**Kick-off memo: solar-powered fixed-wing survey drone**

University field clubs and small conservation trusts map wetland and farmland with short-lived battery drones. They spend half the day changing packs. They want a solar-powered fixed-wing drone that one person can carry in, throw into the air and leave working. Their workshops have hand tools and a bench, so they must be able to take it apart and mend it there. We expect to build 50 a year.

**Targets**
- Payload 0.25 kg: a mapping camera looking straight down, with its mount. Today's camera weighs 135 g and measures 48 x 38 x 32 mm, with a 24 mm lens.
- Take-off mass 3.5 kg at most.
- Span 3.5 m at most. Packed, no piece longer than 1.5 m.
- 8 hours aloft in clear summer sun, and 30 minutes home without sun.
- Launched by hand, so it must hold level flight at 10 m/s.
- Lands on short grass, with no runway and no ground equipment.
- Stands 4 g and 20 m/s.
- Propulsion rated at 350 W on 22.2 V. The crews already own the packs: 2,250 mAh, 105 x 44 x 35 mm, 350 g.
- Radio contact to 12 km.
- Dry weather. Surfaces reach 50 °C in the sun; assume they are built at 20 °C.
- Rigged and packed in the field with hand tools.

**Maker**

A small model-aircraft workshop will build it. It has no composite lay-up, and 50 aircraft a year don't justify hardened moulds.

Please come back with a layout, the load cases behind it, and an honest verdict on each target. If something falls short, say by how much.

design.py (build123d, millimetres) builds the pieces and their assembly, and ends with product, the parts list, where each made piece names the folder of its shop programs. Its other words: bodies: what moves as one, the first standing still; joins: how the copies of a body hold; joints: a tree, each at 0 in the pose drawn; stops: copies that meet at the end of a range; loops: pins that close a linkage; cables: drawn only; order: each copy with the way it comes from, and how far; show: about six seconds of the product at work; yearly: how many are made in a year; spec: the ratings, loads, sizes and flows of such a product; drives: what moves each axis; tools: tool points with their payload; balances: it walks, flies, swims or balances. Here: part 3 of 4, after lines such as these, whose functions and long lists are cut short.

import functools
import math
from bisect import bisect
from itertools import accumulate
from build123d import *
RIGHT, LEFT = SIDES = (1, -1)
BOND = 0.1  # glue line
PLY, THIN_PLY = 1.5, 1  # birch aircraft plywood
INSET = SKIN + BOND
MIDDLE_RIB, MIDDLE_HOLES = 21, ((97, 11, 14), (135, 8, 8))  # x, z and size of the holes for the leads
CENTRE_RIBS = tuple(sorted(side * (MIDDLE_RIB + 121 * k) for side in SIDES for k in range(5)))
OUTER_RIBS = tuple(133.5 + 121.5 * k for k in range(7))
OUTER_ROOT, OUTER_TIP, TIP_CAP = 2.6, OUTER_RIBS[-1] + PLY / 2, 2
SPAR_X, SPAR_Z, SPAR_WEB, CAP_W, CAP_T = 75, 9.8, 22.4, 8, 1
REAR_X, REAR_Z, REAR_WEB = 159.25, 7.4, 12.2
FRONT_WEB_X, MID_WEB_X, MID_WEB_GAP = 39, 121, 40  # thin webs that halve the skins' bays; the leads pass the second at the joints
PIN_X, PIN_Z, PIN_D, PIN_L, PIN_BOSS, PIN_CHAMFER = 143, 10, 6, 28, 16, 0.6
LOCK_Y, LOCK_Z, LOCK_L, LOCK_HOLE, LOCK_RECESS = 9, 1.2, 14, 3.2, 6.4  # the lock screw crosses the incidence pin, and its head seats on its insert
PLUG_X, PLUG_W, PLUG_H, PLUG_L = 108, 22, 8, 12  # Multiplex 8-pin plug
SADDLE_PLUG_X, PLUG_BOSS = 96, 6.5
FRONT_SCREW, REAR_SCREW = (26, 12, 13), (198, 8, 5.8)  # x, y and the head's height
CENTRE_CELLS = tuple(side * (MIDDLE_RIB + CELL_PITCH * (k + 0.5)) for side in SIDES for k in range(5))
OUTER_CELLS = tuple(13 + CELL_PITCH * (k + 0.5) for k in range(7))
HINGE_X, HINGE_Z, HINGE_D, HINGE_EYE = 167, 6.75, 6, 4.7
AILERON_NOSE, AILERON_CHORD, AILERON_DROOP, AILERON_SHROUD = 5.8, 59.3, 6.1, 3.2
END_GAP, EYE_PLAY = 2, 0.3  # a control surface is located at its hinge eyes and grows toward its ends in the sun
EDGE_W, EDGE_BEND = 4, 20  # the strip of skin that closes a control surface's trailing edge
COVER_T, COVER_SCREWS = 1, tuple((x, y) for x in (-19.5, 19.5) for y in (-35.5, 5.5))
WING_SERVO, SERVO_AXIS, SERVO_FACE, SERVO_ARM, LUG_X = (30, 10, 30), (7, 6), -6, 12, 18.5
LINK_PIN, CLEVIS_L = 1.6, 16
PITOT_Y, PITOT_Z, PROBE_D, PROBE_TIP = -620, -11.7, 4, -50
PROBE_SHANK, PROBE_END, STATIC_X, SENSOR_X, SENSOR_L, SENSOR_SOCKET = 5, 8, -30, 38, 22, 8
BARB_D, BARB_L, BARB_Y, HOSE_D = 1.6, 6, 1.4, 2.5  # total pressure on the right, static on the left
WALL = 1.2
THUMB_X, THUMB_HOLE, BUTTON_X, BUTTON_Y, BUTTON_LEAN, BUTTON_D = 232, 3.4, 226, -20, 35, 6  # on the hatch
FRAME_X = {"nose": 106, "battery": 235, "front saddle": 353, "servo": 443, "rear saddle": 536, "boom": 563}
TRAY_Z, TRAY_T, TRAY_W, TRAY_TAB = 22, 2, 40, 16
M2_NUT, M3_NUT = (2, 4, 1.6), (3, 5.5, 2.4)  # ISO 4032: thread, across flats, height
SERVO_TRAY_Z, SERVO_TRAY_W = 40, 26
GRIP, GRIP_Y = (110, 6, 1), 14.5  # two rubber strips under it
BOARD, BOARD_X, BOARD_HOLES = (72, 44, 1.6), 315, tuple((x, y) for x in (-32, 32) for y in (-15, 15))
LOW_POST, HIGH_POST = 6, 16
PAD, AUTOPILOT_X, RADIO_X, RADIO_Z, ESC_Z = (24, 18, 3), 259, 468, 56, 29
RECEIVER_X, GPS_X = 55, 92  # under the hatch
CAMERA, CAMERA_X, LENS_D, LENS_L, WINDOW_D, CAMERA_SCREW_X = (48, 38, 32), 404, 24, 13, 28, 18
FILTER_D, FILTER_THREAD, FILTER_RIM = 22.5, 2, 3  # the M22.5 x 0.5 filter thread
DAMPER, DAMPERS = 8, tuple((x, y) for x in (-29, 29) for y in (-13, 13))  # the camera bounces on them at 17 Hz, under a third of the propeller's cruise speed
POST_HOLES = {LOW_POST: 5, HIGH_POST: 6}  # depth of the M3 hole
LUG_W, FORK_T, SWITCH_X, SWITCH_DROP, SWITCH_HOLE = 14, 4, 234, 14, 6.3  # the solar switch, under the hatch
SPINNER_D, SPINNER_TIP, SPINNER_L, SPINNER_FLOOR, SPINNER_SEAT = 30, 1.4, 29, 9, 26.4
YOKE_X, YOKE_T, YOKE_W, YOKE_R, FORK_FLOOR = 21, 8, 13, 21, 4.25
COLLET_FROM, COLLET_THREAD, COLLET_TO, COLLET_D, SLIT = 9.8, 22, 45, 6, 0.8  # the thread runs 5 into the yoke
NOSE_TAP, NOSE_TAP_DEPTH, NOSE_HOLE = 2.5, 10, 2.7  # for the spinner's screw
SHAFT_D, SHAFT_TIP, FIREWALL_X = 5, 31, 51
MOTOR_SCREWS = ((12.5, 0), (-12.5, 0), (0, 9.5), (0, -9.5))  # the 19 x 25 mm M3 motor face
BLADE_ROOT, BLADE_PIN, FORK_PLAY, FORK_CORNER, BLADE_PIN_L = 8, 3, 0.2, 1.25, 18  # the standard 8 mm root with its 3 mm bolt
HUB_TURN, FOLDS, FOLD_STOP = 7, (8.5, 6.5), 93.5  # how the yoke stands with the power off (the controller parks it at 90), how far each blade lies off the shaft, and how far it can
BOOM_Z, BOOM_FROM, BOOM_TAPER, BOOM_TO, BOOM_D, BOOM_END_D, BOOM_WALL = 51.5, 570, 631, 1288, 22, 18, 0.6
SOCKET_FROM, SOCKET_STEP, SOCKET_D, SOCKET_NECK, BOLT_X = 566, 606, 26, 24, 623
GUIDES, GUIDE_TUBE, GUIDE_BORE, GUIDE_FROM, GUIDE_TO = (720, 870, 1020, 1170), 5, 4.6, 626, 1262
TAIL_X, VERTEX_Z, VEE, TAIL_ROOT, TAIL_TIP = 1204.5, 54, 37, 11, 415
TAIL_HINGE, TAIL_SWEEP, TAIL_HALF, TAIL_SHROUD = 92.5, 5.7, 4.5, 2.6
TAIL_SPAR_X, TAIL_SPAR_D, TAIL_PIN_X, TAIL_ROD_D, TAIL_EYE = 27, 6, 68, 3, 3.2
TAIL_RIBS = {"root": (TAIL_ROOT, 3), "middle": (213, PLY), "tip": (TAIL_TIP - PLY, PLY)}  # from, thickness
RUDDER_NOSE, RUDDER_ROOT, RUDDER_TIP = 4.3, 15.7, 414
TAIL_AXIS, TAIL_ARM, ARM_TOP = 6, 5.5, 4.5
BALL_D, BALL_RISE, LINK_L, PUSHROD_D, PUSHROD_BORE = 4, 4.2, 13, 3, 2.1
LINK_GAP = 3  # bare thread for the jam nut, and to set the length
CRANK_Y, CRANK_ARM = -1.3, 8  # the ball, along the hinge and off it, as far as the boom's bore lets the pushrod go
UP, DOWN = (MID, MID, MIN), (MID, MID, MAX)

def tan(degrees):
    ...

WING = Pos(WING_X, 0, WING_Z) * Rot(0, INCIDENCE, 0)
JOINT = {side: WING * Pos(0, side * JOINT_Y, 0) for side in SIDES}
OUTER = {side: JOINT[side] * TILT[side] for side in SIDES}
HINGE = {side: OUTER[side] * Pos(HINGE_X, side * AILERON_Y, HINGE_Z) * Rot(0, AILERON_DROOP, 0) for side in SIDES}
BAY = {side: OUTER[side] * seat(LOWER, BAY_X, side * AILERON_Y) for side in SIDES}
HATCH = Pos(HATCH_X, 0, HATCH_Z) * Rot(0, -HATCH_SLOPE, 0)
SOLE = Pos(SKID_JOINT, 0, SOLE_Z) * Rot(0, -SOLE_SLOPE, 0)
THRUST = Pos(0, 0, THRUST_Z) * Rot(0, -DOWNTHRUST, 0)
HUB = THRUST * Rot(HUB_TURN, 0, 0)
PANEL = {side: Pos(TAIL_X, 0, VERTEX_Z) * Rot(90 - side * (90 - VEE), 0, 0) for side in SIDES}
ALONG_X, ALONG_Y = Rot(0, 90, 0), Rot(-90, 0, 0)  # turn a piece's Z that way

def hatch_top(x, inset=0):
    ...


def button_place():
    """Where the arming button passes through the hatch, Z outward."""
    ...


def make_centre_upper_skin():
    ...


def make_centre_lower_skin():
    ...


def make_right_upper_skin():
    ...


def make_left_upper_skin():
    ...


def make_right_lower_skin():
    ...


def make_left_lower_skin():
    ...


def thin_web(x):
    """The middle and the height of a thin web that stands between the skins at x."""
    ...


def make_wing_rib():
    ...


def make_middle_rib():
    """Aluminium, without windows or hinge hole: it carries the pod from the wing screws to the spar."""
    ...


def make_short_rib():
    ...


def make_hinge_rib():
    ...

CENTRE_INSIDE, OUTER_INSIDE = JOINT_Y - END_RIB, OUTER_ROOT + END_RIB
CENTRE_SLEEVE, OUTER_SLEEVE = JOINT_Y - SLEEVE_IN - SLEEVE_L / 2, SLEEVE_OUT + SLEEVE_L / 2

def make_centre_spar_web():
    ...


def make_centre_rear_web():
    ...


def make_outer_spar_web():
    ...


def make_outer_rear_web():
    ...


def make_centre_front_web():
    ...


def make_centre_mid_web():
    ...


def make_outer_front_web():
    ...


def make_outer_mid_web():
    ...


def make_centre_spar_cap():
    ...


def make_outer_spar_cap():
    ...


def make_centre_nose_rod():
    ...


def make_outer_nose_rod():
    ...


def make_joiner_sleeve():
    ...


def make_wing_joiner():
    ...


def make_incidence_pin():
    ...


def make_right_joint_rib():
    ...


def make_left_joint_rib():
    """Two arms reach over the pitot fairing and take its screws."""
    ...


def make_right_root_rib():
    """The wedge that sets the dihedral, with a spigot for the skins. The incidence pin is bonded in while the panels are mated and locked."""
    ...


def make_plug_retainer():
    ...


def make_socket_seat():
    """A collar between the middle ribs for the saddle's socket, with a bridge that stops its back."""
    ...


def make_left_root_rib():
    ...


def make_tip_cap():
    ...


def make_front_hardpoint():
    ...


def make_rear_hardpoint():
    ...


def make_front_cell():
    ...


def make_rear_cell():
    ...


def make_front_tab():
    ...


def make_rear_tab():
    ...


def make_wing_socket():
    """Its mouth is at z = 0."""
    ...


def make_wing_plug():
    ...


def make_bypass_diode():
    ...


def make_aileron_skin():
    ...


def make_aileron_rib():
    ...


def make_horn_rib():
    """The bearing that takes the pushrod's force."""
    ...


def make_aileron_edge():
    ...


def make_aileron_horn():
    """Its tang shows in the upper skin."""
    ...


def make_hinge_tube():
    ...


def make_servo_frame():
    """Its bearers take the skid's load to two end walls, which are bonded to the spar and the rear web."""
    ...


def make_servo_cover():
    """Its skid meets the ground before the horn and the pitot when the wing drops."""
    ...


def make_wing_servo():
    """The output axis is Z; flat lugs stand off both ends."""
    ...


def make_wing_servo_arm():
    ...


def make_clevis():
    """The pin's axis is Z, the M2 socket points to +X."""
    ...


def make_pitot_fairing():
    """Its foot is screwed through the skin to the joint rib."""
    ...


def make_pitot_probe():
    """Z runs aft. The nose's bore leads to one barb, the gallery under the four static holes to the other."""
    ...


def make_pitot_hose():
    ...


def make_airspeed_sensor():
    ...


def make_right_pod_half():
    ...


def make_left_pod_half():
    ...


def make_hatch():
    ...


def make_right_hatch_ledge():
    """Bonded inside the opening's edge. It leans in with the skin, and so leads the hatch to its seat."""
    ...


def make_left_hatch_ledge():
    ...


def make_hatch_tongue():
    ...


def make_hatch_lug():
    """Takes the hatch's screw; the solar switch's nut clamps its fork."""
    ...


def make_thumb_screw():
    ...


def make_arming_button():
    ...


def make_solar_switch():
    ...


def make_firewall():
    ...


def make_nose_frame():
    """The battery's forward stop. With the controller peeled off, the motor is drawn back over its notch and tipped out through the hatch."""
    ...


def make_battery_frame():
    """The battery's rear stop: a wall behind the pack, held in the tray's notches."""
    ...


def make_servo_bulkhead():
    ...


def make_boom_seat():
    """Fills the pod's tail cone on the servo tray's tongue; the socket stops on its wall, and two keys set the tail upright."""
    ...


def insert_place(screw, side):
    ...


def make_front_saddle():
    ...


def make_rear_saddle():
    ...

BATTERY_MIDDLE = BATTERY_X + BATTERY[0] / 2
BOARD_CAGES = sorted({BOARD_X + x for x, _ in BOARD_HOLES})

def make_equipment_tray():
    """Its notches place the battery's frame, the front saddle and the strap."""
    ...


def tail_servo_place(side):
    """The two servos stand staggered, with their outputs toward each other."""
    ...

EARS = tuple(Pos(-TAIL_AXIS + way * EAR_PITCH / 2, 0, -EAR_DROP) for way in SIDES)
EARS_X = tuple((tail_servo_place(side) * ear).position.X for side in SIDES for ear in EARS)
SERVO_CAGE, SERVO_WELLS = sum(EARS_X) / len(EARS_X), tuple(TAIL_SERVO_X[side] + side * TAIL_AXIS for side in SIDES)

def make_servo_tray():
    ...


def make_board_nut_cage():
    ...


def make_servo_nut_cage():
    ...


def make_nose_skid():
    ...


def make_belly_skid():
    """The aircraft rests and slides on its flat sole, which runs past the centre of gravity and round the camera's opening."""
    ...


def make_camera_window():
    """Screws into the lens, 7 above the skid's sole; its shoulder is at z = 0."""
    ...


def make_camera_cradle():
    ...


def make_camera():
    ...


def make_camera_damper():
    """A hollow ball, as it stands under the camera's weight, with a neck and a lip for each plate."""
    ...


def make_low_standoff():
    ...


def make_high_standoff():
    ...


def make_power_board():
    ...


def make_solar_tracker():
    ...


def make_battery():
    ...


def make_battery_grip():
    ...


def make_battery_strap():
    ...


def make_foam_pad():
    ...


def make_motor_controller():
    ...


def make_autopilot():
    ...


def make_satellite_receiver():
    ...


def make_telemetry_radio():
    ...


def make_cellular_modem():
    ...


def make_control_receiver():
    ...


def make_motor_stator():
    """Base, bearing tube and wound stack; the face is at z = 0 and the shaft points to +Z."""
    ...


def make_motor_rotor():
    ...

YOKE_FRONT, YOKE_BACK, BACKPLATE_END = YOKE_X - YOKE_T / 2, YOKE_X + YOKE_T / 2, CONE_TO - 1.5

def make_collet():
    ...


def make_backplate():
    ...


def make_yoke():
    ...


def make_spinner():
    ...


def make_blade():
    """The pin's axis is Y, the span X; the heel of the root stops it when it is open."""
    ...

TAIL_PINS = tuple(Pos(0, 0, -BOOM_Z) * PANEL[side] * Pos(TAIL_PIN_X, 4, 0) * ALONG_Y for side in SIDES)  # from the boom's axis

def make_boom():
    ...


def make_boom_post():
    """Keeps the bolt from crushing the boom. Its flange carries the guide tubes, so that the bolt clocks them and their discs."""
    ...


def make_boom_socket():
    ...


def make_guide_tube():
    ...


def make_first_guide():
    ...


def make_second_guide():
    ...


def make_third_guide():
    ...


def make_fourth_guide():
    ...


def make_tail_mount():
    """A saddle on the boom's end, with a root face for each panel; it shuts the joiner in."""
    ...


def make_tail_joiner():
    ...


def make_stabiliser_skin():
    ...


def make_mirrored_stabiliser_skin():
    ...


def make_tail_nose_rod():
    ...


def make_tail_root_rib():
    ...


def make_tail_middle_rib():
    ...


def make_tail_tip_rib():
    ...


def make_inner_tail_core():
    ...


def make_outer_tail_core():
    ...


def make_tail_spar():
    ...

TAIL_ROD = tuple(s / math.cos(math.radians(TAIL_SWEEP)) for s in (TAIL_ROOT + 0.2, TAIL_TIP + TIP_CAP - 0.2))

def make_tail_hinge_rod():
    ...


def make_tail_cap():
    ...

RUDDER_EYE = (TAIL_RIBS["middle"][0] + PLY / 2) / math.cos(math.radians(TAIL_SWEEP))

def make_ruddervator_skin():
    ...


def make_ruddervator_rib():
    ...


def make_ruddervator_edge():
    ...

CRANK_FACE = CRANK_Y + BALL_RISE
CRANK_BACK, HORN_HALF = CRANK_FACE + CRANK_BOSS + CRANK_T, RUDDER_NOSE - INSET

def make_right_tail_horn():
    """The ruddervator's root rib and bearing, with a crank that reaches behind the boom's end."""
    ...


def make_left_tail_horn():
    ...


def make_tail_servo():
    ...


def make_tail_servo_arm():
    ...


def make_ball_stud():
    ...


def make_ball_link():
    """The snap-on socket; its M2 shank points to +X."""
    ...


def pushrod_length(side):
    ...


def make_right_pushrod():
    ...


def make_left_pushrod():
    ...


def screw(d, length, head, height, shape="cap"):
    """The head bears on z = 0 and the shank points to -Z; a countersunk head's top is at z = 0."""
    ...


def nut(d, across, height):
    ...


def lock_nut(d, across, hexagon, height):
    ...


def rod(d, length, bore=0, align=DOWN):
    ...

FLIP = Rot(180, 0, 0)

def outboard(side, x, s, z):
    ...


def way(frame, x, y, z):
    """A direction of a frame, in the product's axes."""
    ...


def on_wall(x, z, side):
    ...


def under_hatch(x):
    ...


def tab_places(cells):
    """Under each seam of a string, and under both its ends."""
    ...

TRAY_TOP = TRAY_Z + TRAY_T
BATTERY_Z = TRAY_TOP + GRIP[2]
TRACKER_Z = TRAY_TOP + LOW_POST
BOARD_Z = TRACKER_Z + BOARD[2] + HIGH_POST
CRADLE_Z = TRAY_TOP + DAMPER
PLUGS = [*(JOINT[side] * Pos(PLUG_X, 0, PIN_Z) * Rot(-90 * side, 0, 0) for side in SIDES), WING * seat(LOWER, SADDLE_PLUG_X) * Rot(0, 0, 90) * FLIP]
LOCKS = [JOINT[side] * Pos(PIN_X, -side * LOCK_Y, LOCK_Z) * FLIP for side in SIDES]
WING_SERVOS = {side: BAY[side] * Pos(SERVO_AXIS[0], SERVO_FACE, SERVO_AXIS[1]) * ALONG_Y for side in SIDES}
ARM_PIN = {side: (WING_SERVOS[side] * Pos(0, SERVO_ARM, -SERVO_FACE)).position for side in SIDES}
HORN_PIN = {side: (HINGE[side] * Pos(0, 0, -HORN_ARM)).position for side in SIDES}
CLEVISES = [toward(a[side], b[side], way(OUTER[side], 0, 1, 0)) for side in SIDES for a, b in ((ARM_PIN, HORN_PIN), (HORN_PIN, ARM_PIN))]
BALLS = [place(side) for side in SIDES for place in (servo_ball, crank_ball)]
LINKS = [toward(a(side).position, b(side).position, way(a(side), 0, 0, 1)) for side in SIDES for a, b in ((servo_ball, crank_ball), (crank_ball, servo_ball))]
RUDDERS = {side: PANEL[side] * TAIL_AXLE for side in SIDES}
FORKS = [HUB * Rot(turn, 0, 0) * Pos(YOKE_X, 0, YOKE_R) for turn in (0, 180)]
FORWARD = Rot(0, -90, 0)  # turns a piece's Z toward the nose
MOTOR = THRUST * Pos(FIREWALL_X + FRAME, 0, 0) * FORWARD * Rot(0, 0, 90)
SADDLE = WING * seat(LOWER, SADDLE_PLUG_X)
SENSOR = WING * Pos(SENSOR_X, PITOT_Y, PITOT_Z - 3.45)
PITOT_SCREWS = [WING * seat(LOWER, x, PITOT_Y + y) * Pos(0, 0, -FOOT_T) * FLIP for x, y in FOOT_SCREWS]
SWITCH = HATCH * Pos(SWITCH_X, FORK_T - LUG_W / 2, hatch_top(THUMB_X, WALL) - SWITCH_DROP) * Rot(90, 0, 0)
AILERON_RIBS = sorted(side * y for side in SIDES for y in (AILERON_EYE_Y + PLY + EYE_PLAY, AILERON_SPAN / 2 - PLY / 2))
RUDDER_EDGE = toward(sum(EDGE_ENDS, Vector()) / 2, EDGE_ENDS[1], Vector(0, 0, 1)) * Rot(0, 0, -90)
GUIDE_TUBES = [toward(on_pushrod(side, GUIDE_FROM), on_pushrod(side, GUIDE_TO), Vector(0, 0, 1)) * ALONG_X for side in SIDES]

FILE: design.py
SADDLE_DIODES = [SADDLE * Pos(0, side * (PLUG_W / 2 - 3), PLUG_L) for side in SIDES]
RUDDER_RIBS = (*(RUDDER_EYE + end * (PLY + EYE_PLAY + TAIL_EYE * tan(TAIL_SWEEP)) for end in (-1, 1)), RUDDER_TIP - 4.5)


if __name__ == "__main__":
    pads = [Pos(FRAME_X["nose"], 0, ESC_Z) * FORWARD * Rot(0, 0, 90), Pos(AUTOPILOT_X, 0, TRAY_TOP), on_wall(RADIO_X, RADIO_Z, RIGHT),
            on_wall(RADIO_X, RADIO_Z, LEFT), under_hatch(RECEIVER_X), under_hatch(GPS_X)]
    padded = [place * Pos(0, 0, PAD[2]) for place in pads]
    wing_rib, short_rib, hinge_rib, aileron_rib, rudder_rib = make_wing_rib(), make_short_rib(), make_hinge_rib(), make_aileron_rib(), make_ruddervator_rib()
    front_cell, rear_cell, front_tab, rear_tab, sleeve = make_front_cell(), make_rear_cell(), make_front_tab(), make_rear_tab(), make_joiner_sleeve()
    m3_screw, m3_nut, m3_insert, m4_insert = screw(3, 6, 5.7, 1.65, "button"), nut(*M3_NUT), rod(4, 4, 3), rod(5, 6, 4)
    small_screw, blade = screw(2.2, 6.5, 4.2, 1.8, "pan"), make_blade()
    centre_tabs = [*tab_places(CENTRE_CELLS[:5]), *(-y for y in tab_places(CENTRE_CELLS[:5]))]
    outer_middle = (OUTER_INSIDE + OUTER_TIP) / 2
    assembly = Compound(children=[
        make_right_pod_half(),  # Right pod half-1
        make_left_pod_half(),  # Left pod half-1
        HATCH * make_hatch(),  # Hatch-1
        HATCH * make_right_hatch_ledge(),  # Right hatch ledge-1
        HATCH * make_left_hatch_ledge(),  # Left hatch ledge-1
        HATCH * make_hatch_tongue(),  # Hatch tongue-1
        HATCH * make_hatch_lug(),  # Hatch lug-1
        HATCH * Pos(THUMB_X, 0, hatch_top(THUMB_X - 3)) * make_thumb_screw(),  # Thumb screw-1
        HATCH * Pos(THUMB_X, 0, hatch_top(THUMB_X, WALL) - 0.5) * m3_insert,  # M3 insert-1
        HATCH * button_place() * make_arming_button(),  # Arming button-1
        THRUST * make_firewall(),  # Firewall-1
        Pos(FRAME_X["nose"], 0, 0) * make_nose_frame(),  # Nose frame-1
        Pos(FRAME_X["battery"], 0, 0) * make_battery_frame(),  # Battery frame-1
        Pos(FRAME_X["servo"], 0, 0) * make_servo_bulkhead(),  # Servo bulkhead-1
        make_boom_seat(),  # Boom seat-1
        make_front_saddle(),  # Front saddle-1
        make_rear_saddle(),  # Rear saddle-1
        *[insert_place(place, side) * m4_insert for place in (FRONT_SCREW, REAR_SCREW) for side in SIDES],  # M4 insert
        Pos(0, 0, TRAY_Z) * make_equipment_tray(),  # Equipment tray-1
        Pos(0, 0, SERVO_TRAY_Z) * make_servo_tray(),  # Servo tray-1
        make_nose_skid(),  # Nose skid-1
        SOLE * make_belly_skid(),  # Belly skid-1
        Pos(CAMERA_X, 0, CRADLE_Z + TRAY_T - LENS_L) * make_camera_window(),  # Camera window-1
        SWITCH * make_solar_switch(),  # Solar switch-1
        SWITCH * Pos(0, 0, FORK_T) * nut(6, 10, 3),  # Switch nut-1
        *[Pos(BATTERY_MIDDLE, side * GRIP_Y, TRAY_TOP) * make_battery_grip() for side in SIDES],  # Battery grip
        Pos(BATTERY_MIDDLE, 0, BATTERY_Z) * make_battery(),  # Battery-1
        Pos(BATTERY_MIDDLE, 0, BATTERY_Z) * make_battery_strap(),  # Battery strap-1
        *[place * make_foam_pad() for place in pads],  # Foam pad
        padded[0] * make_motor_controller(),  # Motor controller-1
        padded[1] * make_autopilot(),  # Autopilot-1
        padded[2] * make_telemetry_radio(),  # Telemetry radio-1
        padded[3] * make_cellular_modem(),  # Cellular modem-1
        padded[4] * make_control_receiver(),  # Control receiver-1
        padded[5] * make_satellite_receiver(),  # Satellite receiver-1
        *[Pos(BOARD_X + x, y, TRAY_TOP) * make_low_standoff() for x, y in BOARD_HOLES],  # Low standoff
        Pos(BOARD_X, 0, TRACKER_Z) * make_solar_tracker(),  # Solar tracker-1
        *[Pos(BOARD_X + x, y, TRACKER_Z + BOARD[2]) * make_high_standoff() for x, y in BOARD_HOLES],  # High standoff
        Pos(BOARD_X, 0, BOARD_Z) * make_power_board(),  # Power board-1
        *[Pos(BOARD_X + x, y, BOARD_Z + BOARD[2]) * m3_screw for x, y in BOARD_HOLES],  # M3 screw
        *[Pos(CAMERA_X + x, y, TRAY_TOP) * make_camera_damper() for x, y in DAMPERS],  # Camera damper
        Pos(CAMERA_X, 0, CRADLE_Z) * make_camera_cradle(),  # Camera cradle-1
        Pos(CAMERA_X, 0, CRADLE_Z + TRAY_T) * make_camera(),  # Camera-1
        *[Pos(CAMERA_X + side * CAMERA_SCREW_X, 0, CRADLE_Z) * FLIP * m3_screw for side in SIDES],  # M3 screw
        *[Pos(x, 0, TRAY_Z) * make_board_nut_cage() for x in BOARD_CAGES],  # Board nut cage
        *[Pos(BOARD_X + x, y, TRAY_Z) * FLIP * m3_nut for x, y in BOARD_HOLES],  # M3 nut

        MOTOR * make_motor_stator(),  # Motor stator-1
        MOTOR * make_motor_rotor(),  # Motor rotor-1

        *[THRUST * Pos(FIREWALL_X, y, z) * FORWARD * screw(3, 8, 5.5, 3) for y, z in MOTOR_SCREWS],  # Motor screw
        HUB * make_collet(),  # Collet-1
        HUB * make_backplate(),  # Backplate-1
        HUB * Pos(YOKE_X, 0, 0) * make_yoke(),  # Yoke-1
        THRUST * Pos(YOKE_FRONT, 0, 0) * FORWARD * lock_nut(6, 10, 5.2, 7),  # Propeller nut-1
        HUB * make_spinner(),  # Spinner-1
        THRUST * Pos(SPINNER_TIP, 0, 0) * FORWARD * screw(2.5, 16, 4.7, 1.35, "button"),  # Spinner screw-1
        *[fork * Pos(0, YOKE_W / 2, 0) * ALONG_Y * screw(BLADE_PIN, BLADE_PIN_L, 5.7, 1.65, "button") for fork in FORKS],  # Blade pin
        *[fork * Pos(0, -YOKE_W / 2, 0) * ALONG_Y * FLIP * lock_nut(3, 5.5, 2.4, 4) for fork in FORKS],  # Blade nut
        *[fork * Rot(0, -fold, 0) * blade for fork, fold in zip(FORKS, FOLDS)],  # Blade

        WING * make_centre_upper_skin(),  # Centre upper skin-1
        WING * make_centre_lower_skin(),  # Centre lower skin-1
        WING * Pos(SPAR_X, 0, SPAR_Z) * make_centre_spar_web(),  # Centre spar web-1
        WING * Pos(REAR_X, 0, REAR_Z) * make_centre_rear_web(),  # Centre rear web-1
        *[WING * Pos(FRONT_WEB_X, 0, thin_web(FRONT_WEB_X)[0]) * Rot(0, 0, 90 - 90 * side) * make_centre_front_web() for side in SIDES],  # Centre front web
        *[WING * Pos(MID_WEB_X, 0, thin_web(MID_WEB_X)[0]) * Rot(0, 0, 90 - 90 * side) * make_centre_mid_web() for side in SIDES],  # Centre mid web
        *[WING * Pos(SPAR_X, 0, SPAR_Z + up * (SPAR_WEB + CAP_T) / 2) * make_centre_spar_cap() for up in (-1, 1)],  # Centre spar cap
        WING * make_centre_nose_rod(),  # Centre nose rod-1
        *[WING * Pos(0, y, 0) * wing_rib for y in CENTRE_RIBS if abs(y) > MIDDLE_RIB],  # Wing rib
        *[WING * Pos(0, side * MIDDLE_RIB, 0) * make_middle_rib() for side in SIDES],  # Middle rib
        JOINT[RIGHT] * make_right_joint_rib(),  # Right joint rib-1
        JOINT[LEFT] * make_left_joint_rib(),  # Left joint rib-1
        *[WING * Pos(SPAR_X, side * CENTRE_SLEEVE, SPAR_Z) * ALONG_Y * sleeve for side in SIDES],  # Joiner sleeve
        *[place * m3_insert for place in LOCKS],  # M3 insert
        *[place * screw(3, LOCK_L, 5.7, 1.65, "button") for place in LOCKS],  # Lock screw
        WING * make_front_hardpoint(),  # Front hardpoint-1
        WING * make_rear_hardpoint(),  # Rear hardpoint-1
        *[WING * Pos(FRONT_SCREW[0], side * FRONT_SCREW[1], FRONT_SCREW[2]) * screw(4, 30, 9, 0, "countersunk") for side in SIDES],  # Front wing screw
        *[WING * Pos(REAR_SCREW[0], side * REAR_SCREW[1], REAR_SCREW[2]) * screw(4, 16, 9, 0, "countersunk") for side in SIDES],  # Rear wing screw
        *[place * make_wing_socket() for place in PLUGS],  # Wing socket
        *[place * make_wing_plug() for place in PLUGS],  # Wing plug
        *[place * Pos(0, 0, PLUG_H) * make_bypass_diode() for place in PLUGS[:2]],  # Bypass diode
        *[place * make_bypass_diode() for place in SADDLE_DIODES],  # Bypass diode
        *[place * Pos(0, 0, PLUG_BOSS) * make_plug_retainer() for place in PLUGS[:2]],  # Plug retainer
        SADDLE * make_socket_seat(),  # Socket seat-1
        *[WING * Pos(0, y, 0) * front_cell for y in CENTRE_CELLS],  # Front cell
        *[WING * Pos(0, y, 0) * rear_cell for y in CENTRE_CELLS],  # Rear cell
        *[WING * Pos(0, y, 0) * front_tab for y in centre_tabs],  # Front tab
        *[WING * Pos(0, y, 0) * rear_tab for y in centre_tabs],  # Rear tab
        WING * Pos(0, PITOT_Y, 0) * make_pitot_fairing(),  # Pitot fairing-1
        WING * Pos(0, PITOT_Y, PITOT_Z) * ALONG_X * make_pitot_probe(),  # Pitot probe-1
        *[WING * Pos(PROBE_END + 0.3, PITOT_Y + side * BARB_Y, PITOT_Z) * ALONG_X * make_pitot_hose() for side in SIDES],  # Pitot hose
        SENSOR * make_airspeed_sensor(),  # Airspeed sensor-1
        *[place * screw(2.2, 9.5, 4.2, 1.8, "pan") for place in PITOT_SCREWS],  # Pitot screw

        OUTER[RIGHT] * make_right_upper_skin(),  # Right upper skin-1
        OUTER[RIGHT] * make_right_lower_skin(),  # Right lower skin-1
        OUTER[LEFT] * make_left_upper_skin(),  # Left upper skin-1
        OUTER[LEFT] * make_left_lower_skin(),  # Left lower skin-1
        JOINT[RIGHT] * make_right_root_rib(),  # Right root rib-1
        JOINT[LEFT] * make_left_root_rib(),  # Left root rib-1
        *[outboard(side, SPAR_X, 0, SPAR_Z) * Rot(0, 0, 90 - 90 * side) * make_outer_spar_web() for side in SIDES],  # Outer spar web
        *[outboard(side, REAR_X, 0, REAR_Z) * Rot(0, 0, 90 - 90 * side) * make_outer_rear_web() for side in SIDES],  # Outer rear web
        *[outboard(side, FRONT_WEB_X, 0, thin_web(FRONT_WEB_X)[0]) * Rot(0, 0, 90 - 90 * side) * make_outer_front_web() for side in SIDES],  # Outer front web
        *[outboard(side, MID_WEB_X, 0, thin_web(MID_WEB_X)[0]) * Rot(0, 0, 90 - 90 * side) * make_outer_mid_web() for side in SIDES],  # Outer mid web
        *[outboard(side, SPAR_X, outer_middle, SPAR_Z + up * (SPAR_WEB + CAP_T) / 2) * make_outer_spar_cap() for side in SIDES for up in (-1, 1)],  # Outer spar cap
        *[outboard(side, 0, (OUTER_ROOT + OUTER_TIP) / 2, 0) * make_outer_nose_rod() for side in SIDES],  # Outer nose rod
        *[outboard(side, 0, s, 0) * wing_rib for side in SIDES for s in OUTER_RIBS[:2]],  # Wing rib
        *[outboard(side, 0, OUTER_RIBS[k], 0) * short_rib for side in SIDES for k in (2, 5)],  # Short rib
        *[outboard(side, 0, OUTER_RIBS[k], 0) * hinge_rib for side in SIDES for k in (3, 4, 6)],  # Hinge rib
        *[outboard(side, 0, OUTER_TIP + TIP_CAP / 2, 0) * make_tip_cap() for side in SIDES],  # Tip cap
        *[outboard(side, SPAR_X, OUTER_SLEEVE, SPAR_Z) * ALONG_Y * sleeve for side in SIDES],  # Joiner sleeve
        *[JOINT[side] * Pos(SPAR_X, 0, SPAR_Z) * Rot(0, 0, 90 - 90 * side) * make_wing_joiner() for side in SIDES],  # Wing joiner
        *[JOINT[side] * Pos(PIN_X, 0, PIN_Z) * Rot(90 * side, 0, 0) * make_incidence_pin() for side in SIDES],  # Incidence pin
        *[outboard(side, 0, s, 0) * front_cell for side in SIDES for s in OUTER_CELLS],  # Front cell
        *[outboard(side, 0, s, 0) * rear_cell for side in SIDES for s in OUTER_CELLS[:2]],  # Rear cell
        *[outboard(side, 0, s, 0) * front_tab for side in SIDES for s in tab_places(OUTER_CELLS)],  # Front tab
        *[outboard(side, 0, s, 0) * rear_tab for side in SIDES for s in tab_places(OUTER_CELLS[:2])],  # Rear tab
        *[outboard(side, HINGE_X, (OUTER_TIP + TIP_CAP + OUTER_RIBS[1] - PLY / 2) / 2, HINGE_Z) * ALONG_Y * make_hinge_tube() for side in SIDES],  # Hinge tube
        *[HINGE[side] * make_aileron_skin() for side in SIDES],  # Aileron skin
        *[HINGE[side] * Pos(0, y, 0) * aileron_rib for side in SIDES for y in AILERON_RIBS],  # Aileron rib
        *[HINGE[side] * Pos(0, PLY + BOND, 0) * make_horn_rib() for side in SIDES],  # Horn rib
        *[HINGE[side] * Pos(AILERON_CHORD - EDGE_W / 2, 0, 0) * make_aileron_edge() for side in SIDES],  # Aileron edge
        *[HINGE[side] * make_aileron_horn() for side in SIDES],  # Aileron horn
        *[BAY[side] * make_servo_frame() for side in SIDES],  # Servo frame
        *[BAY[side] * make_servo_cover() for side in SIDES],  # Servo cover
        *[WING_SERVOS[side] * make_wing_servo() for side in SIDES],  # Wing servo
        *[WING_SERVOS[side] * make_wing_servo_arm() for side in SIDES],  # Wing servo arm
        *[BAY[side] * Pos(end * LUG_X, SERVO_FACE - WING_SERVO[2] / 2, INSET + 2) * FLIP * small_screw for side in SIDES for end in SIDES],  # Servo screw
        *[BAY[side] * Pos(x, y, INSET - COVER_T) * FLIP * small_screw for side in SIDES for x, y in COVER_SCREWS],  # Servo screw
        *[place * make_clevis() for place in CLEVISES],  # Clevis
        *[place * Pos(0, 0, 2.4) * screw(LINK_PIN, 5, 3, 1.6) for place in CLEVISES],  # Clevis screw
        *[CLEVISES[k] * Pos((HORN_PIN[RIGHT] - ARM_PIN[RIGHT]).length / 2 + 11, 0, 0) * ALONG_X * rod(2, 22) for k in (0, 2)],  # Aileron rod
        *[place * Pos(CLEVIS_L, 0, 0) * ALONG_X * nut(*M2_NUT) for place in CLEVISES],  # Jam nut

        Pos(0, 0, BOOM_Z) * make_boom_socket(),  # Boom socket-1
        Pos(0, 0, BOOM_Z) * make_boom(),  # Boom-1
        Pos(BOLT_X, 0, BOOM_Z) * make_boom_post(),  # Boom post-1
        Pos(BOLT_X, 0, BOOM_Z + SOCKET_D / 2) * screw(3, 30, 5.7, 1.65, "button"),  # Boom bolt-1
        Pos(BOLT_X, 0, BOOM_Z - SOCKET_D / 2) * FLIP * lock_nut(3, 5.5, 2.4, 4),  # Boom nut-1
        Pos(GUIDES[0], 0, BOOM_Z) * make_first_guide(),  # First guide-1
        Pos(GUIDES[1], 0, BOOM_Z) * make_second_guide(),  # Second guide-1
        Pos(GUIDES[2], 0, BOOM_Z) * make_third_guide(),  # Third guide-1
        Pos(GUIDES[3], 0, BOOM_Z) * make_fourth_guide(),  # Fourth guide-1
        *[place * make_guide_tube() for place in GUIDE_TUBES],  # Guide tube
        Pos(0, 0, BOOM_Z) * make_tail_mount(),  # Tail mount-1
        Pos(TAIL_X + TAIL_SPAR_X, 0, VERTEX_Z) * make_tail_joiner(),  # Tail joiner-1
        *[Pos(0, 0, BOOM_Z) * place * rod(3, 10, align=UP) for place in TAIL_PINS],  # Tail pin
        *[PANEL[side] * make_stabiliser_skin() for side in SIDES],  # Stabiliser skin
        *[PANEL[side] * make_mirrored_stabiliser_skin() for side in SIDES],  # Mirrored stabiliser skin
        *[PANEL[side] * Pos(0, (TAIL_ROOT + TAIL_TIP) / 2, 0) * make_tail_nose_rod() for side in SIDES],  # Tail nose rod
        *[PANEL[side] * Pos(0, TAIL_RIBS["root"][0], 0) * make_tail_root_rib() for side in SIDES],  # Tail root rib
        *[PANEL[side] * Pos(0, TAIL_RIBS["middle"][0], 0) * make_tail_middle_rib() for side in SIDES],  # Tail middle rib
        *[PANEL[side] * Pos(0, TAIL_RIBS["tip"][0], 0) * make_tail_tip_rib() for side in SIDES],  # Tail tip rib
        *[PANEL[side] * make_inner_tail_core() for side in SIDES],  # Inner tail core
        *[PANEL[side] * make_outer_tail_core() for side in SIDES],  # Outer tail core
        *[PANEL[side] * Pos(TAIL_SPAR_X, (TAIL_ROOT + TAIL_TIP) / 2, 0) * ALONG_Y * make_tail_spar() for side in SIDES],  # Tail spar
        *[PANEL[side] * Pos(0, TAIL_TIP, 0) * make_tail_cap() for side in SIDES],  # Tail cap
        *[RUDDERS[side] * Pos(0, sum(TAIL_ROD) / 2, 0) * ALONG_Y * make_tail_hinge_rod() for side in SIDES],  # Tail hinge rod
        *[RUDDERS[side] * make_ruddervator_skin() for side in SIDES],  # Ruddervator skin
        *[RUDDERS[side] * Pos(0, y, 0) * rudder_rib for side in SIDES for y in RUDDER_RIBS],  # Ruddervator rib
        *[RUDDERS[side] * RUDDER_EDGE * make_ruddervator_edge() for side in SIDES],  # Ruddervator edge
        RUDDERS[RIGHT] * make_right_tail_horn(),  # Right tail horn-1
        RUDDERS[LEFT] * make_left_tail_horn(),  # Left tail horn-1
        *[tail_servo_place(side) * make_tail_servo() for side in SIDES],  # Tail servo
        *[tail_servo_place(side) * Rot(0, 0, 180) * make_tail_servo_arm() for side in SIDES],  # Tail servo arm
        *[tail_servo_place(side) * ear * Pos(0, 0, 1.5) * screw(2, 8, 3.8, 2) for side in SIDES for ear in EARS],  # M2 screw
        Pos(SERVO_CAGE, 0, SERVO_TRAY_Z) * make_servo_nut_cage(),  # Servo nut cage-1
        *[Pos(x, 0, SERVO_TRAY_Z) * Rot(0, 0, 90) * FLIP * nut(*M2_NUT) for x in EARS_X],  # M2 nut
        *[place * make_ball_stud() for place in BALLS],  # Ball stud
        *[place * make_ball_link() for place in LINKS],  # Ball link
        *[place * Pos(LINK_L + 14, 0, 0) * ALONG_X * rod(2, 20) for place in LINKS],  # Pushrod end
        *[place * Pos(LINK_L, 0, 0) * ALONG_X * nut(*M2_NUT) for place in LINKS],  # Jam nut
        LINKS[0] * Pos(LINK_L + LINK_GAP + pushrod_length(RIGHT) / 2, 0, 0) * ALONG_X * make_right_pushrod(),  # Right pushrod-1
        LINKS[2] * Pos(LINK_L + LINK_GAP + pushrod_length(LEFT) / 2, 0, 0) * ALONG_X * make_left_pushrod(),  # Left pushrod-1
    ])


# The product

def made(material, finish, *names):
    return {name: {"folder": name.lower().replace(" ", "_"), "material": material, "finish": finish} for name in names}


def bought(name, finish, grams, **more):
    return {"bought": name, "finish": finish, "grams": grams, **more}


def thread(male, d, pitch, start, end):
    return {"male": male, "d": d, "pitch": pitch, "from": list(start), "to": list(end)}


def carbon(name, grams):
    return bought(name, "black plastic", grams, material="carbon fibre")


def copies(piece, count, first=1):
    return [f"{piece}-{k}" for k in range(first, first + count)]


def sided(piece, side, count=1, before=0):
    """The copies of a piece on one side; the right side's come first."""
    return copies(piece, count, before + 1 + count * (side == LEFT))


def one(piece, side):
    return sided(piece, side)[0]


def handed(piece, side):
    return f"{NAME[side].capitalize()} {piece}-1"


def joined(first, others, how="glue"):
    return [[first, other, how] for other in others]


def put(names, direction=None, travel=40, **more):
    return {"put": [names] if isinstance(names, str) else names, **({"from": list(direction), "travel": travel} if direction else {}), **more}


def group(name, *steps):
    return {"group": name, "steps": list(steps)}


NAME = {RIGHT: "right", LEFT: "left"}
WHITE, BLACK = "white plastic", "black plastic"
X, Y, Z = Vector(1, 0, 0), Vector(0, 1, 0), Vector(0, 0, 1)
WING_UP, AHEAD = way(WING, 0, 0, 1), way(THRUST, -1, 0, 0)
MOTOR_NAME = "brushless outrunner motor 35 x 36, 320 rpm/V, 22.2 V 350 W, vented base, two shielded ball bearings, built-in sensor for the shaft's absolute position"
WING_SERVO_NAME = "wing servo 30 x 30 x 10, metal gears, ball bearing, 6 V, 0.55 N m"
TAIL_SERVO_NAME = "micro servo 23 x 10 x 24, metal gears and arm, ball bearing, 6 V, 0.33 N m"
CELL_NAME = "back-contact solar cell, trimmed to 120 x 105, ETFE-laminated, 0.58 V 4.8 A"
HUB_NAME = " of a 30 mm folding-propeller spinner set for a 5 mm shaft and 8 mm blade roots"
POST_THREADS = {height: [thread(True, 3, 0.5, (0, 0, 0), (0, 0, -6)), thread(False, 3, 0.5, (0, 0, height), (0, 0, height - deep))] for height, deep in POST_HOLES.items()}
FILTER_PITCH = 0.5

pieces = {
    **made("ASA", WHITE, "Right pod half", "Left pod half", "Hatch", "Right hatch ledge", "Left hatch ledge", "Hatch tongue", "Hatch lug",
           "Front saddle", "Rear saddle", "Boom seat", "Right joint rib", "Left joint rib", "Right root rib", "Left root rib", "Tip cap",
           "Front hardpoint", "Rear hardpoint", "Socket seat", "Plug retainer", "Servo frame", "Servo cover", "Tail cap",
           "Aileron skin", "Aileron edge", "Ruddervator skin", "Ruddervator edge"),
    **made("ASA", BLACK, "Tail mount", "Boom post", "Board nut cage", "Servo nut cage"),
    **made("rubber EPDM", "black rubber", "Battery grip"),
    **made("PC", WHITE, "Nose skid"),
    **made("PETG", WHITE, "Belly skid"),
    **made("resin", "black paint", "Pitot fairing"),
    **made("plywood", "white paint", "Centre upper skin", "Centre lower skin", "Right upper skin", "Right lower skin", "Left upper skin", "Left lower skin",
           "Stabiliser skin", "Mirrored stabiliser skin"),
    **made("plywood", "plywood", "Nose frame", "Battery frame", "Servo bulkhead", "Equipment tray", "Servo tray", "Camera cradle",
           "Centre spar web", "Centre rear web", "Centre front web", "Centre mid web", "Outer spar web", "Outer rear web", "Outer front web", "Outer mid web",
           "Wing rib", "Short rib", "Hinge rib", "Aileron rib",
           "First guide", "Second guide", "Third guide", "Fourth guide", "Tail root rib", "Tail middle rib", "Tail tip rib", "Ruddervator rib"),
    **made("spruce", "white paint", "Centre nose rod", "Outer nose rod", "Tail nose rod"),
    **made("phenolic laminate", WHITE, "Firewall", "Aileron horn", "Horn rib"),
    **made("foam", "grey foam", "Foam pad", "Inner tail core", "Outer tail core"),  # soft adhesive foam for the pads, rigid foam for the cores
    **made("aluminium 6061-T6", "aluminium", "Wing joiner", "Middle rib", "Right tail horn", "Left tail horn"),
    **made("aluminium 6061-T6", "black anodised aluminium", "Boom socket"),
    **made("aluminium 7075-T6", "aluminium", "Incidence pin"),
    **made("alloy steel 42CrMo4", "zinc steel", "Tail joiner"),
    "Collet": bought("collet" + HUB_NAME, "aluminium", 2.7, material="aluminium",
                     threads=[thread(True, COLLET_D, 1, (COLLET_FROM, 0, 0), (COLLET_THREAD, 0, 0)),
                              thread(False, NOSE_TAP, 0.45, (COLLET_FROM, 0, 0), (COLLET_FROM + NOSE_TAP_DEPTH, 0, 0))]),
    "Backplate": bought("backplate" + HUB_NAME, "aluminium", 15, material="aluminium"),
    "Yoke": bought("anodised yoke" + HUB_NAME, "aluminium", 10, material="aluminium"),
    "Spinner": bought("cone" + HUB_NAME, "aluminium", 5.5, material="aluminium"),
    "Blade pin": bought("blade bolt M3 x 18, class 12.9, with 12 mm of plain shank", "stainless steel", 1.2, material="alloy steel 42CrMo4",
                        threads=[thread(True, BLADE_PIN, 0.5, (0, 0, 1 - YOKE_W), (0, 0, -BLADE_PIN_L))]),
    "Centre spar cap": carbon("pultruded carbon strip 8 x 1 x 1270", 16),
    "Outer spar cap": carbon("pultruded carbon strip 8 x 1 x 858", 11),
    "Joiner sleeve": carbon("carbon joiner sleeve 16 x 14.1 x 120, ends eased", 8),
    "Hinge tube": carbon("carbon tube 6 x 5 x 611", 8.2),
    "Tail spar": carbon("carbon tube 6 x 5.1 x 404", 5),
    "Tail hinge rod": carbon("carbon tube 3 x 2.1 x 408", 2.3),
    "Right pushrod": carbon("carbon tube 3 x 2.1 x 766", 4.3),
    "Left pushrod": carbon("carbon tube 3 x 2.1 x 791", 4.4),
    "Guide tube": bought("thin-wall pushrod guide tube 5 x 4.6 x 636", WHITE, 2.7, material="PET"),
    "Boom": carbon("tapered carbon tail boom 22/18 x 0.6 x 718, root ground to 22 h8", 41),  # a bought tube, then drilled and slotted in a jig
    "Blade": carbon("carbon folding propeller blade 12 x 8 in, left-hand, 8 mm root, 3 mm pin", 9),
    "Front cell": bought(CELL_NAME + ", front row", "#6681b2 plastic", 7),
    "Rear cell": bought(CELL_NAME + ", rear row", "#6681b2 plastic", 7),
    "Front tab": bought("tinned copper dog-bone cell interconnect, front row", "tin", 0.6, material="copper"),
    "Rear tab": bought("tinned copper dog-bone cell interconnect, rear row", "tin", 0.6, material="copper"),
    "Wing socket": bought("Multiplex 8-pin socket, keyed, 10 A a pin", "green plastic", 3),
    "Wing plug": bought("Multiplex 8-pin plug with flange, keyed, 10 A a pin", "green plastic", 3),
    "Bypass diode": bought("active solar bypass diode with its own MOSFET, 30 V 15 A, 26 mV at 8 A", BLACK, 0.5),
    "Motor stator": bought(MOTOR_NAME, "black anodised aluminium", 62, threads=[thread(False, 3, 0.5, (x, y, 0), (x, y, -6)) for x, y in MOTOR_SCREWS]),
    "Motor rotor": bought(MOTOR_NAME, "black anodised aluminium", 50),
    "Wing servo": bought(WING_SERVO_NAME, BLACK, 21),
    "Wing servo arm": bought(WING_SERVO_NAME, WHITE, 2),
    "Tail servo": bought(TAIL_SERVO_NAME, BLACK, 9),
    "Tail servo arm": bought(TAIL_SERVO_NAME, "aluminium", 1, threads=[thread(False, 2, 0.4, (0, TAIL_ARM, ARM_TOP), (0, TAIL_ARM, ARM_TOP - 3))]),
    "Clevis": bought("M2 clevis with M1.6 screw pin", "aluminium", 0.5, material="aluminium",
                     threads=[thread(False, 2, 0.4, (CLEVIS_L, 0, 0), (CLEVIS_L - 6.5, 0, 0)), thread(False, LINK_PIN, 0.35, (0, 0, 2.4), (0, 0, -2.4))]),
    "Ball stud": bought("M2 ball stud, 4 mm ball", "stainless steel", 0.5, material="stainless steel 303", threads=[thread(True, 2, 0.4, (0, 0, -BALL_RISE), (0, 0, -BALL_RISE - 3))]),
    "Ball link": bought("M2 snap-on nylon ball link for a 4 mm ball", BLACK, 0.2, material="PA6", flexible=True, threads=[thread(False, 2, 0.4, (LINK_L, 0, 0), (LINK_L - 8, 0, 0))]),
    "Battery": bought("lithium polymer battery 6S 22.2 V 2250 mAh, with protection, balancer and thermistor", "blue plastic", 350),
    "Battery strap": bought("hook-and-loop strap 20 mm", "black fabric", 3, material="fabric"),
    "Solar tracker": bought("buck-boost solar MPPT charger module, 9 to 30 V in, 25.2 V out, 150 W, reverse blocking, thermistor input, current set over a serial lead",
                            "green plastic", 58),
    "Motor controller": bought("brushless speed controller with brake, adjustable current limit and position sensor input to park the propeller, 6S 22.2 V 35 A", "red plastic", 22),
    "Autopilot": bought("autopilot with gyros, accelerometers and barometer, 5 V 2 W", BLACK, 32),
    "Satellite receiver": bought("GNSS receiver with patch antenna and compass, 5 V 0.3 W", BLACK, 14),
    "Telemetry radio": bought("868 MHz telemetry radio with antenna, 15 km, 5 V 1 W", "grey plastic", 15),
    "Cellular modem": bought("3G/4G and wireless LAN modem with antenna, 5 V 1.5 W", "grey plastic", 18),
    "Control receiver": bought("2.4 GHz radio-control receiver with antenna, 5 V 0.2 W", BLACK, 4),
    "Airspeed sensor": bought("digital differential airspeed sensor with two hose barbs, 4.5 to 6 V, 0.05 W", BLACK, 3),
    "Pitot probe": bought("pitot-static probe 4 x 64 with two hose barbs", BLACK, 2),
    "Pitot hose": bought("silicone hose 2.5 x 1.5 x 18", "clear", 0.1, material="silicone"),
    "Camera": bought("mapping camera, 21 megapixels, 4K video, 5 V 2 W", BLACK, 135,
                     threads=[thread(False, FILTER_D, FILTER_PITCH, (0, 0, -LENS_L), (0, 0, FILTER_THREAD + 1 - LENS_L)),
                              *(thread(False, 3, 0.5, (side * CAMERA_SCREW_X, 0, 0), (side * CAMERA_SCREW_X, 0, 6)) for side in SIDES)]),
    "Camera window": bought("screw-in protective glass filter M22.5 x 0.5", "clear", 3, material="glass",
                            threads=[thread(True, FILTER_D, FILTER_PITCH, (0, 0, 0), (0, 0, FILTER_THREAD))]),
    "Camera damper": bought("hollow gimbal damper ball 13 x 8 for 6 mm holes, silicone 30 Shore A, 0.4 N/mm, for 25 to 60 g", "black rubber", 0.6, material="silicone"),
    "Low standoff": bought("aluminium hexagon standoff M3 x 6, stud and hole", "aluminium", 0.4, material="aluminium", threads=POST_THREADS[LOW_POST]),
    "High standoff": bought("aluminium hexagon standoff M3 x 16, stud and hole", "aluminium", 1.1, material="aluminium", threads=POST_THREADS[HIGH_POST]),
    "Solar switch": bought("toggle switch 30 V DC 6 A, M6 x 0.75 bush", "chrome", 5, threads=[thread(True, 6, 0.75, (0, 0, 0), (0, 0, 9))]),
    "Arming button": bought("arming push button with lamp, 6 mm, 3.3 V", "light grey plastic", 1),
    "Thumb screw": bought("knurled thumb screw M3 x 6", "dark grey plastic", 0.6, threads=[thread(True, 3, 0.5, (0, 0, 0), (0, 0, -6))]),
    "Power board": {"folder": "power_board", "material": "FR4", "finish": "green plastic"},
    "Front wing screw": {"bought": "ISO10642 M4x30", "material": "PA6", "finish": WHITE},
    "Rear wing screw": {"bought": "ISO10642 M4x16", "material": "PA6", "finish": WHITE},
    # Screws, studs and standoffs that run in metal without a lock nut are set with threadlocker that hand tools undo.
    **{name: {"bought": size, "finish": "stainless steel"} for name, size in {
        "Spinner screw": "ISO7380 M2.5x16", "Motor screw": "ISO4762 M3x8", "Blade nut": "ISO10511 M3", "Lock screw": "ISO7380 M3x14",
        "Clevis screw": "ISO4762 M1.6x5", "Boom bolt": "ISO7380 M3x30", "Boom nut": "ISO10511 M3"}.items()},
    **{name: {"bought": size} for name, size in {
        "M3 insert": "INSERT M3x4", "M4 insert": "INSERT M4x6",
        "M2 screw": "ISO4762 M2x8", "M3 screw": "ISO7380 M3x6", "Servo screw": "TAPPING 2.2x6.5", "Pitot screw": "TAPPING 2.2x9.5",
        "M2 nut": "ISO4032 M2", "Jam nut": "ISO4032 M2", "M3 nut": "ISO4032 M3", "Switch nut": "ISO4035 M6x0.75", "Propeller nut": "ISO7040 M6",
        "Tail pin": "ISO2338 3x10", "Aileron rod": "ROD M2x22", "Pushrod end": "ROD M2x20"}.items()},
}
for side in SIDES:
    pieces[f"{NAME[side].capitalize()} tail horn"]["threads"] = [thread(False, 2, 0.4, *((0, y, -side * CRANK_ARM) for y in (CRANK_FACE, CRANK_BACK)))]

bodies = {"airframe": ["Right pod half-1"],
          "propeller": ["Motor rotor-1", "Collet-1", "Backplate-1", "Yoke-1", "Propeller nut-1", "Spinner-1", "Spinner screw-1", *copies("Blade pin", 2), *copies("Blade nut", 2)],
          "upper blade": ["Blade-1"], "lower blade": ["Blade-2"]}
OPEN = {"upper blade": 90 - FOLDS[0], "lower blade": 90 - FOLDS[1]}
joints = [{"name": "propeller", "type": "hinge", "on": "airframe", "moves": "propeller", "at": MOTOR.position, "axis": -AHEAD, "after": OPEN},
          *({"name": name, "type": "hinge", "on": "propeller", "moves": name, "at": fork.position, "axis": way(fork, 0, -1, 0), "range": [shut, FOLD_STOP - fold],
             "holds_by": "load", "lifted": True} for name, fork, fold, shut in zip(OPEN, FORKS, FOLDS, (-1.7, 0)))]
drives = [{"joint": "propeller", "by": ["Motor stator-1", "Motor rotor-1"], "rated": 0.25, "peak": 0.4, "speed": 42600, "brake": False}]
loops = []

FRAMES = ["Firewall-1", "Nose frame-1", "Battery frame-1", "Front saddle-1", "Servo bulkhead-1", "Rear saddle-1", "Boom seat-1"]
UNITS = ["Motor controller-1", "Autopilot-1", "Telemetry radio-1", "Cellular modem-1", "Control receiver-1", "Satellite receiver-1"]
PAD_BEDS = ["Nose frame-1", "Equipment tray-1", "Right pod half-1", "Left pod half-1", "Hatch-1", "Hatch-1"]
GUIDE_COPIES = [f"{which} guide-1" for which in ("First", "Second", "Third", "Fourth")]
HARDPOINTS, CENTRE_RIB_COPIES = ["Front hardpoint-1", "Rear hardpoint-1"], [*copies("Wing rib", 8), *copies("Middle rib", 2)]
CENTRE_SKINS, CENTRE_THIN_WEBS = ["Centre upper skin-1", "Centre lower skin-1"], [*copies("Centre front web", 2), *copies("Centre mid web", 2)]
SKIDS = ["Nose skid-1", "Belly skid-1"]

joins = [
    *(join for side in SIDES for join in joined(handed("pod half", side), [*FRAMES, "Hatch lug-1", *SKIDS, handed("hatch ledge", side)])),
    *joined("Right pod half-1", ["Left pod half-1"]),
    *joined("Equipment tray-1", [*FRAMES[1:5], *copies("Board nut cage", 2), *copies("Battery grip", 2)]),
    *joined("Servo tray-1", [*FRAMES[4:], "Servo nut cage-1"]), *joined("Boom socket-1", ["Boom seat-1"]),
    *(join for damper in copies("Camera damper", 4) for join in joined(damper, ["Equipment tray-1", "Camera cradle-1"], "snap")),  # its lips button through both plates
    *joined("Hatch-1", ["Hatch tongue-1", "Arming button-1"]),
    *(join for pad, bed, case in zip(copies("Foam pad", 6), PAD_BEDS, UNITS) for join in joined(pad, [bed, case])),  # tape that peels off
    *joined("Battery strap-1", ["Battery-1", "Equipment tray-1"], "tie"),  # its ends hook together and peel apart
    # Inserts, here and in the joint ribs, are melted in, and their knurls stand 0.5 over the hole size at which they are drawn
    *joined("Hatch lug-1", ["M3 insert-1"], "press"), *joined("Front saddle-1", copies("M4 insert", 2), "press"), *joined("Rear saddle-1", copies("M4 insert", 2, 3), "press"),
    *joined("Collet-1", ["Motor rotor-1"], "clamp"),  # the propeller nut draws the slit cone shut; no screw crosses the slit
    *(join for skin in CENTRE_SKINS for join in joined(skin, [*CENTRE_RIB_COPIES, *HARDPOINTS, "Right joint rib-1", "Left joint rib-1", "Centre nose rod-1",
                                                              "Centre rear web-1", *CENTRE_THIN_WEBS])),
    *joined("Centre lower skin-1", ["Centre spar cap-1"]), *joined("Centre upper skin-1", ["Centre spar cap-2", "Centre lower skin-1"]),
    *joined("Centre spar web-1", [*CENTRE_RIB_COPIES, *copies("Centre spar cap", 2), *copies("Joiner sleeve", 2)]), *joined("Centre rear web-1", CENTRE_RIB_COPIES),
    *(join for block in (*HARDPOINTS, "Socket seat-1") for join in joined(block, copies("Middle rib", 2))),
    *joined("Socket seat-1", ["Centre lower skin-1", "Wing socket-3"]), *joined("Wing socket-3", copies("Bypass diode", 2, 3), "solder"),
    *joined("Pitot fairing-1", ["Pitot probe-1"]),
    *joined("Pitot fairing-1", ["Airspeed sensor-1"]),  # tape that peels off
    *(join for hose in copies("Pitot hose", 2) for join in joined(hose, ["Pitot probe-1", "Airspeed sensor-1"], "press")),  # stretched over the barbs
    *(join for k in (1, 2, 3) for join in joined(f"Wing socket-{k}", [f"Wing plug-{k}"], "press")),  # mated connectors, held by their contacts and pulled by hand
    *(join for guide_tube in copies("Guide tube", 2) for join in joined(guide_tube, [*GUIDE_COPIES, "Boom post-1"])),
    *joined("Boom-1", [*GUIDE_COPIES, "Boom post-1", "Tail mount-1"]), *joined("Tail mount-1", ["Tail joiner-1", *copies("Tail pin", 2)]),
]


def strings(name, skin, up, rows):
    """Each row is soldered face down on the bench and tested, then laid as one in a bed of silicone that pots its tabs and seams. rows: (cells, tabs)."""
    seams = [join for cells, tabs in rows.values() for k, cell_copy in enumerate(cells) for join in (*joined(cell_copy, tabs[k:k + 2], "solder"), [skin, cell_copy, "glue"])]
    steps = [step for row, (cells, tabs) in rows.items() for step in (group(f"{name} {row} string", put(cells), put(tabs, -up, 10)), put(f"@{name} {row} string", up))]
    return seams, steps


panels, tails, centre_strings = {}, {}, []
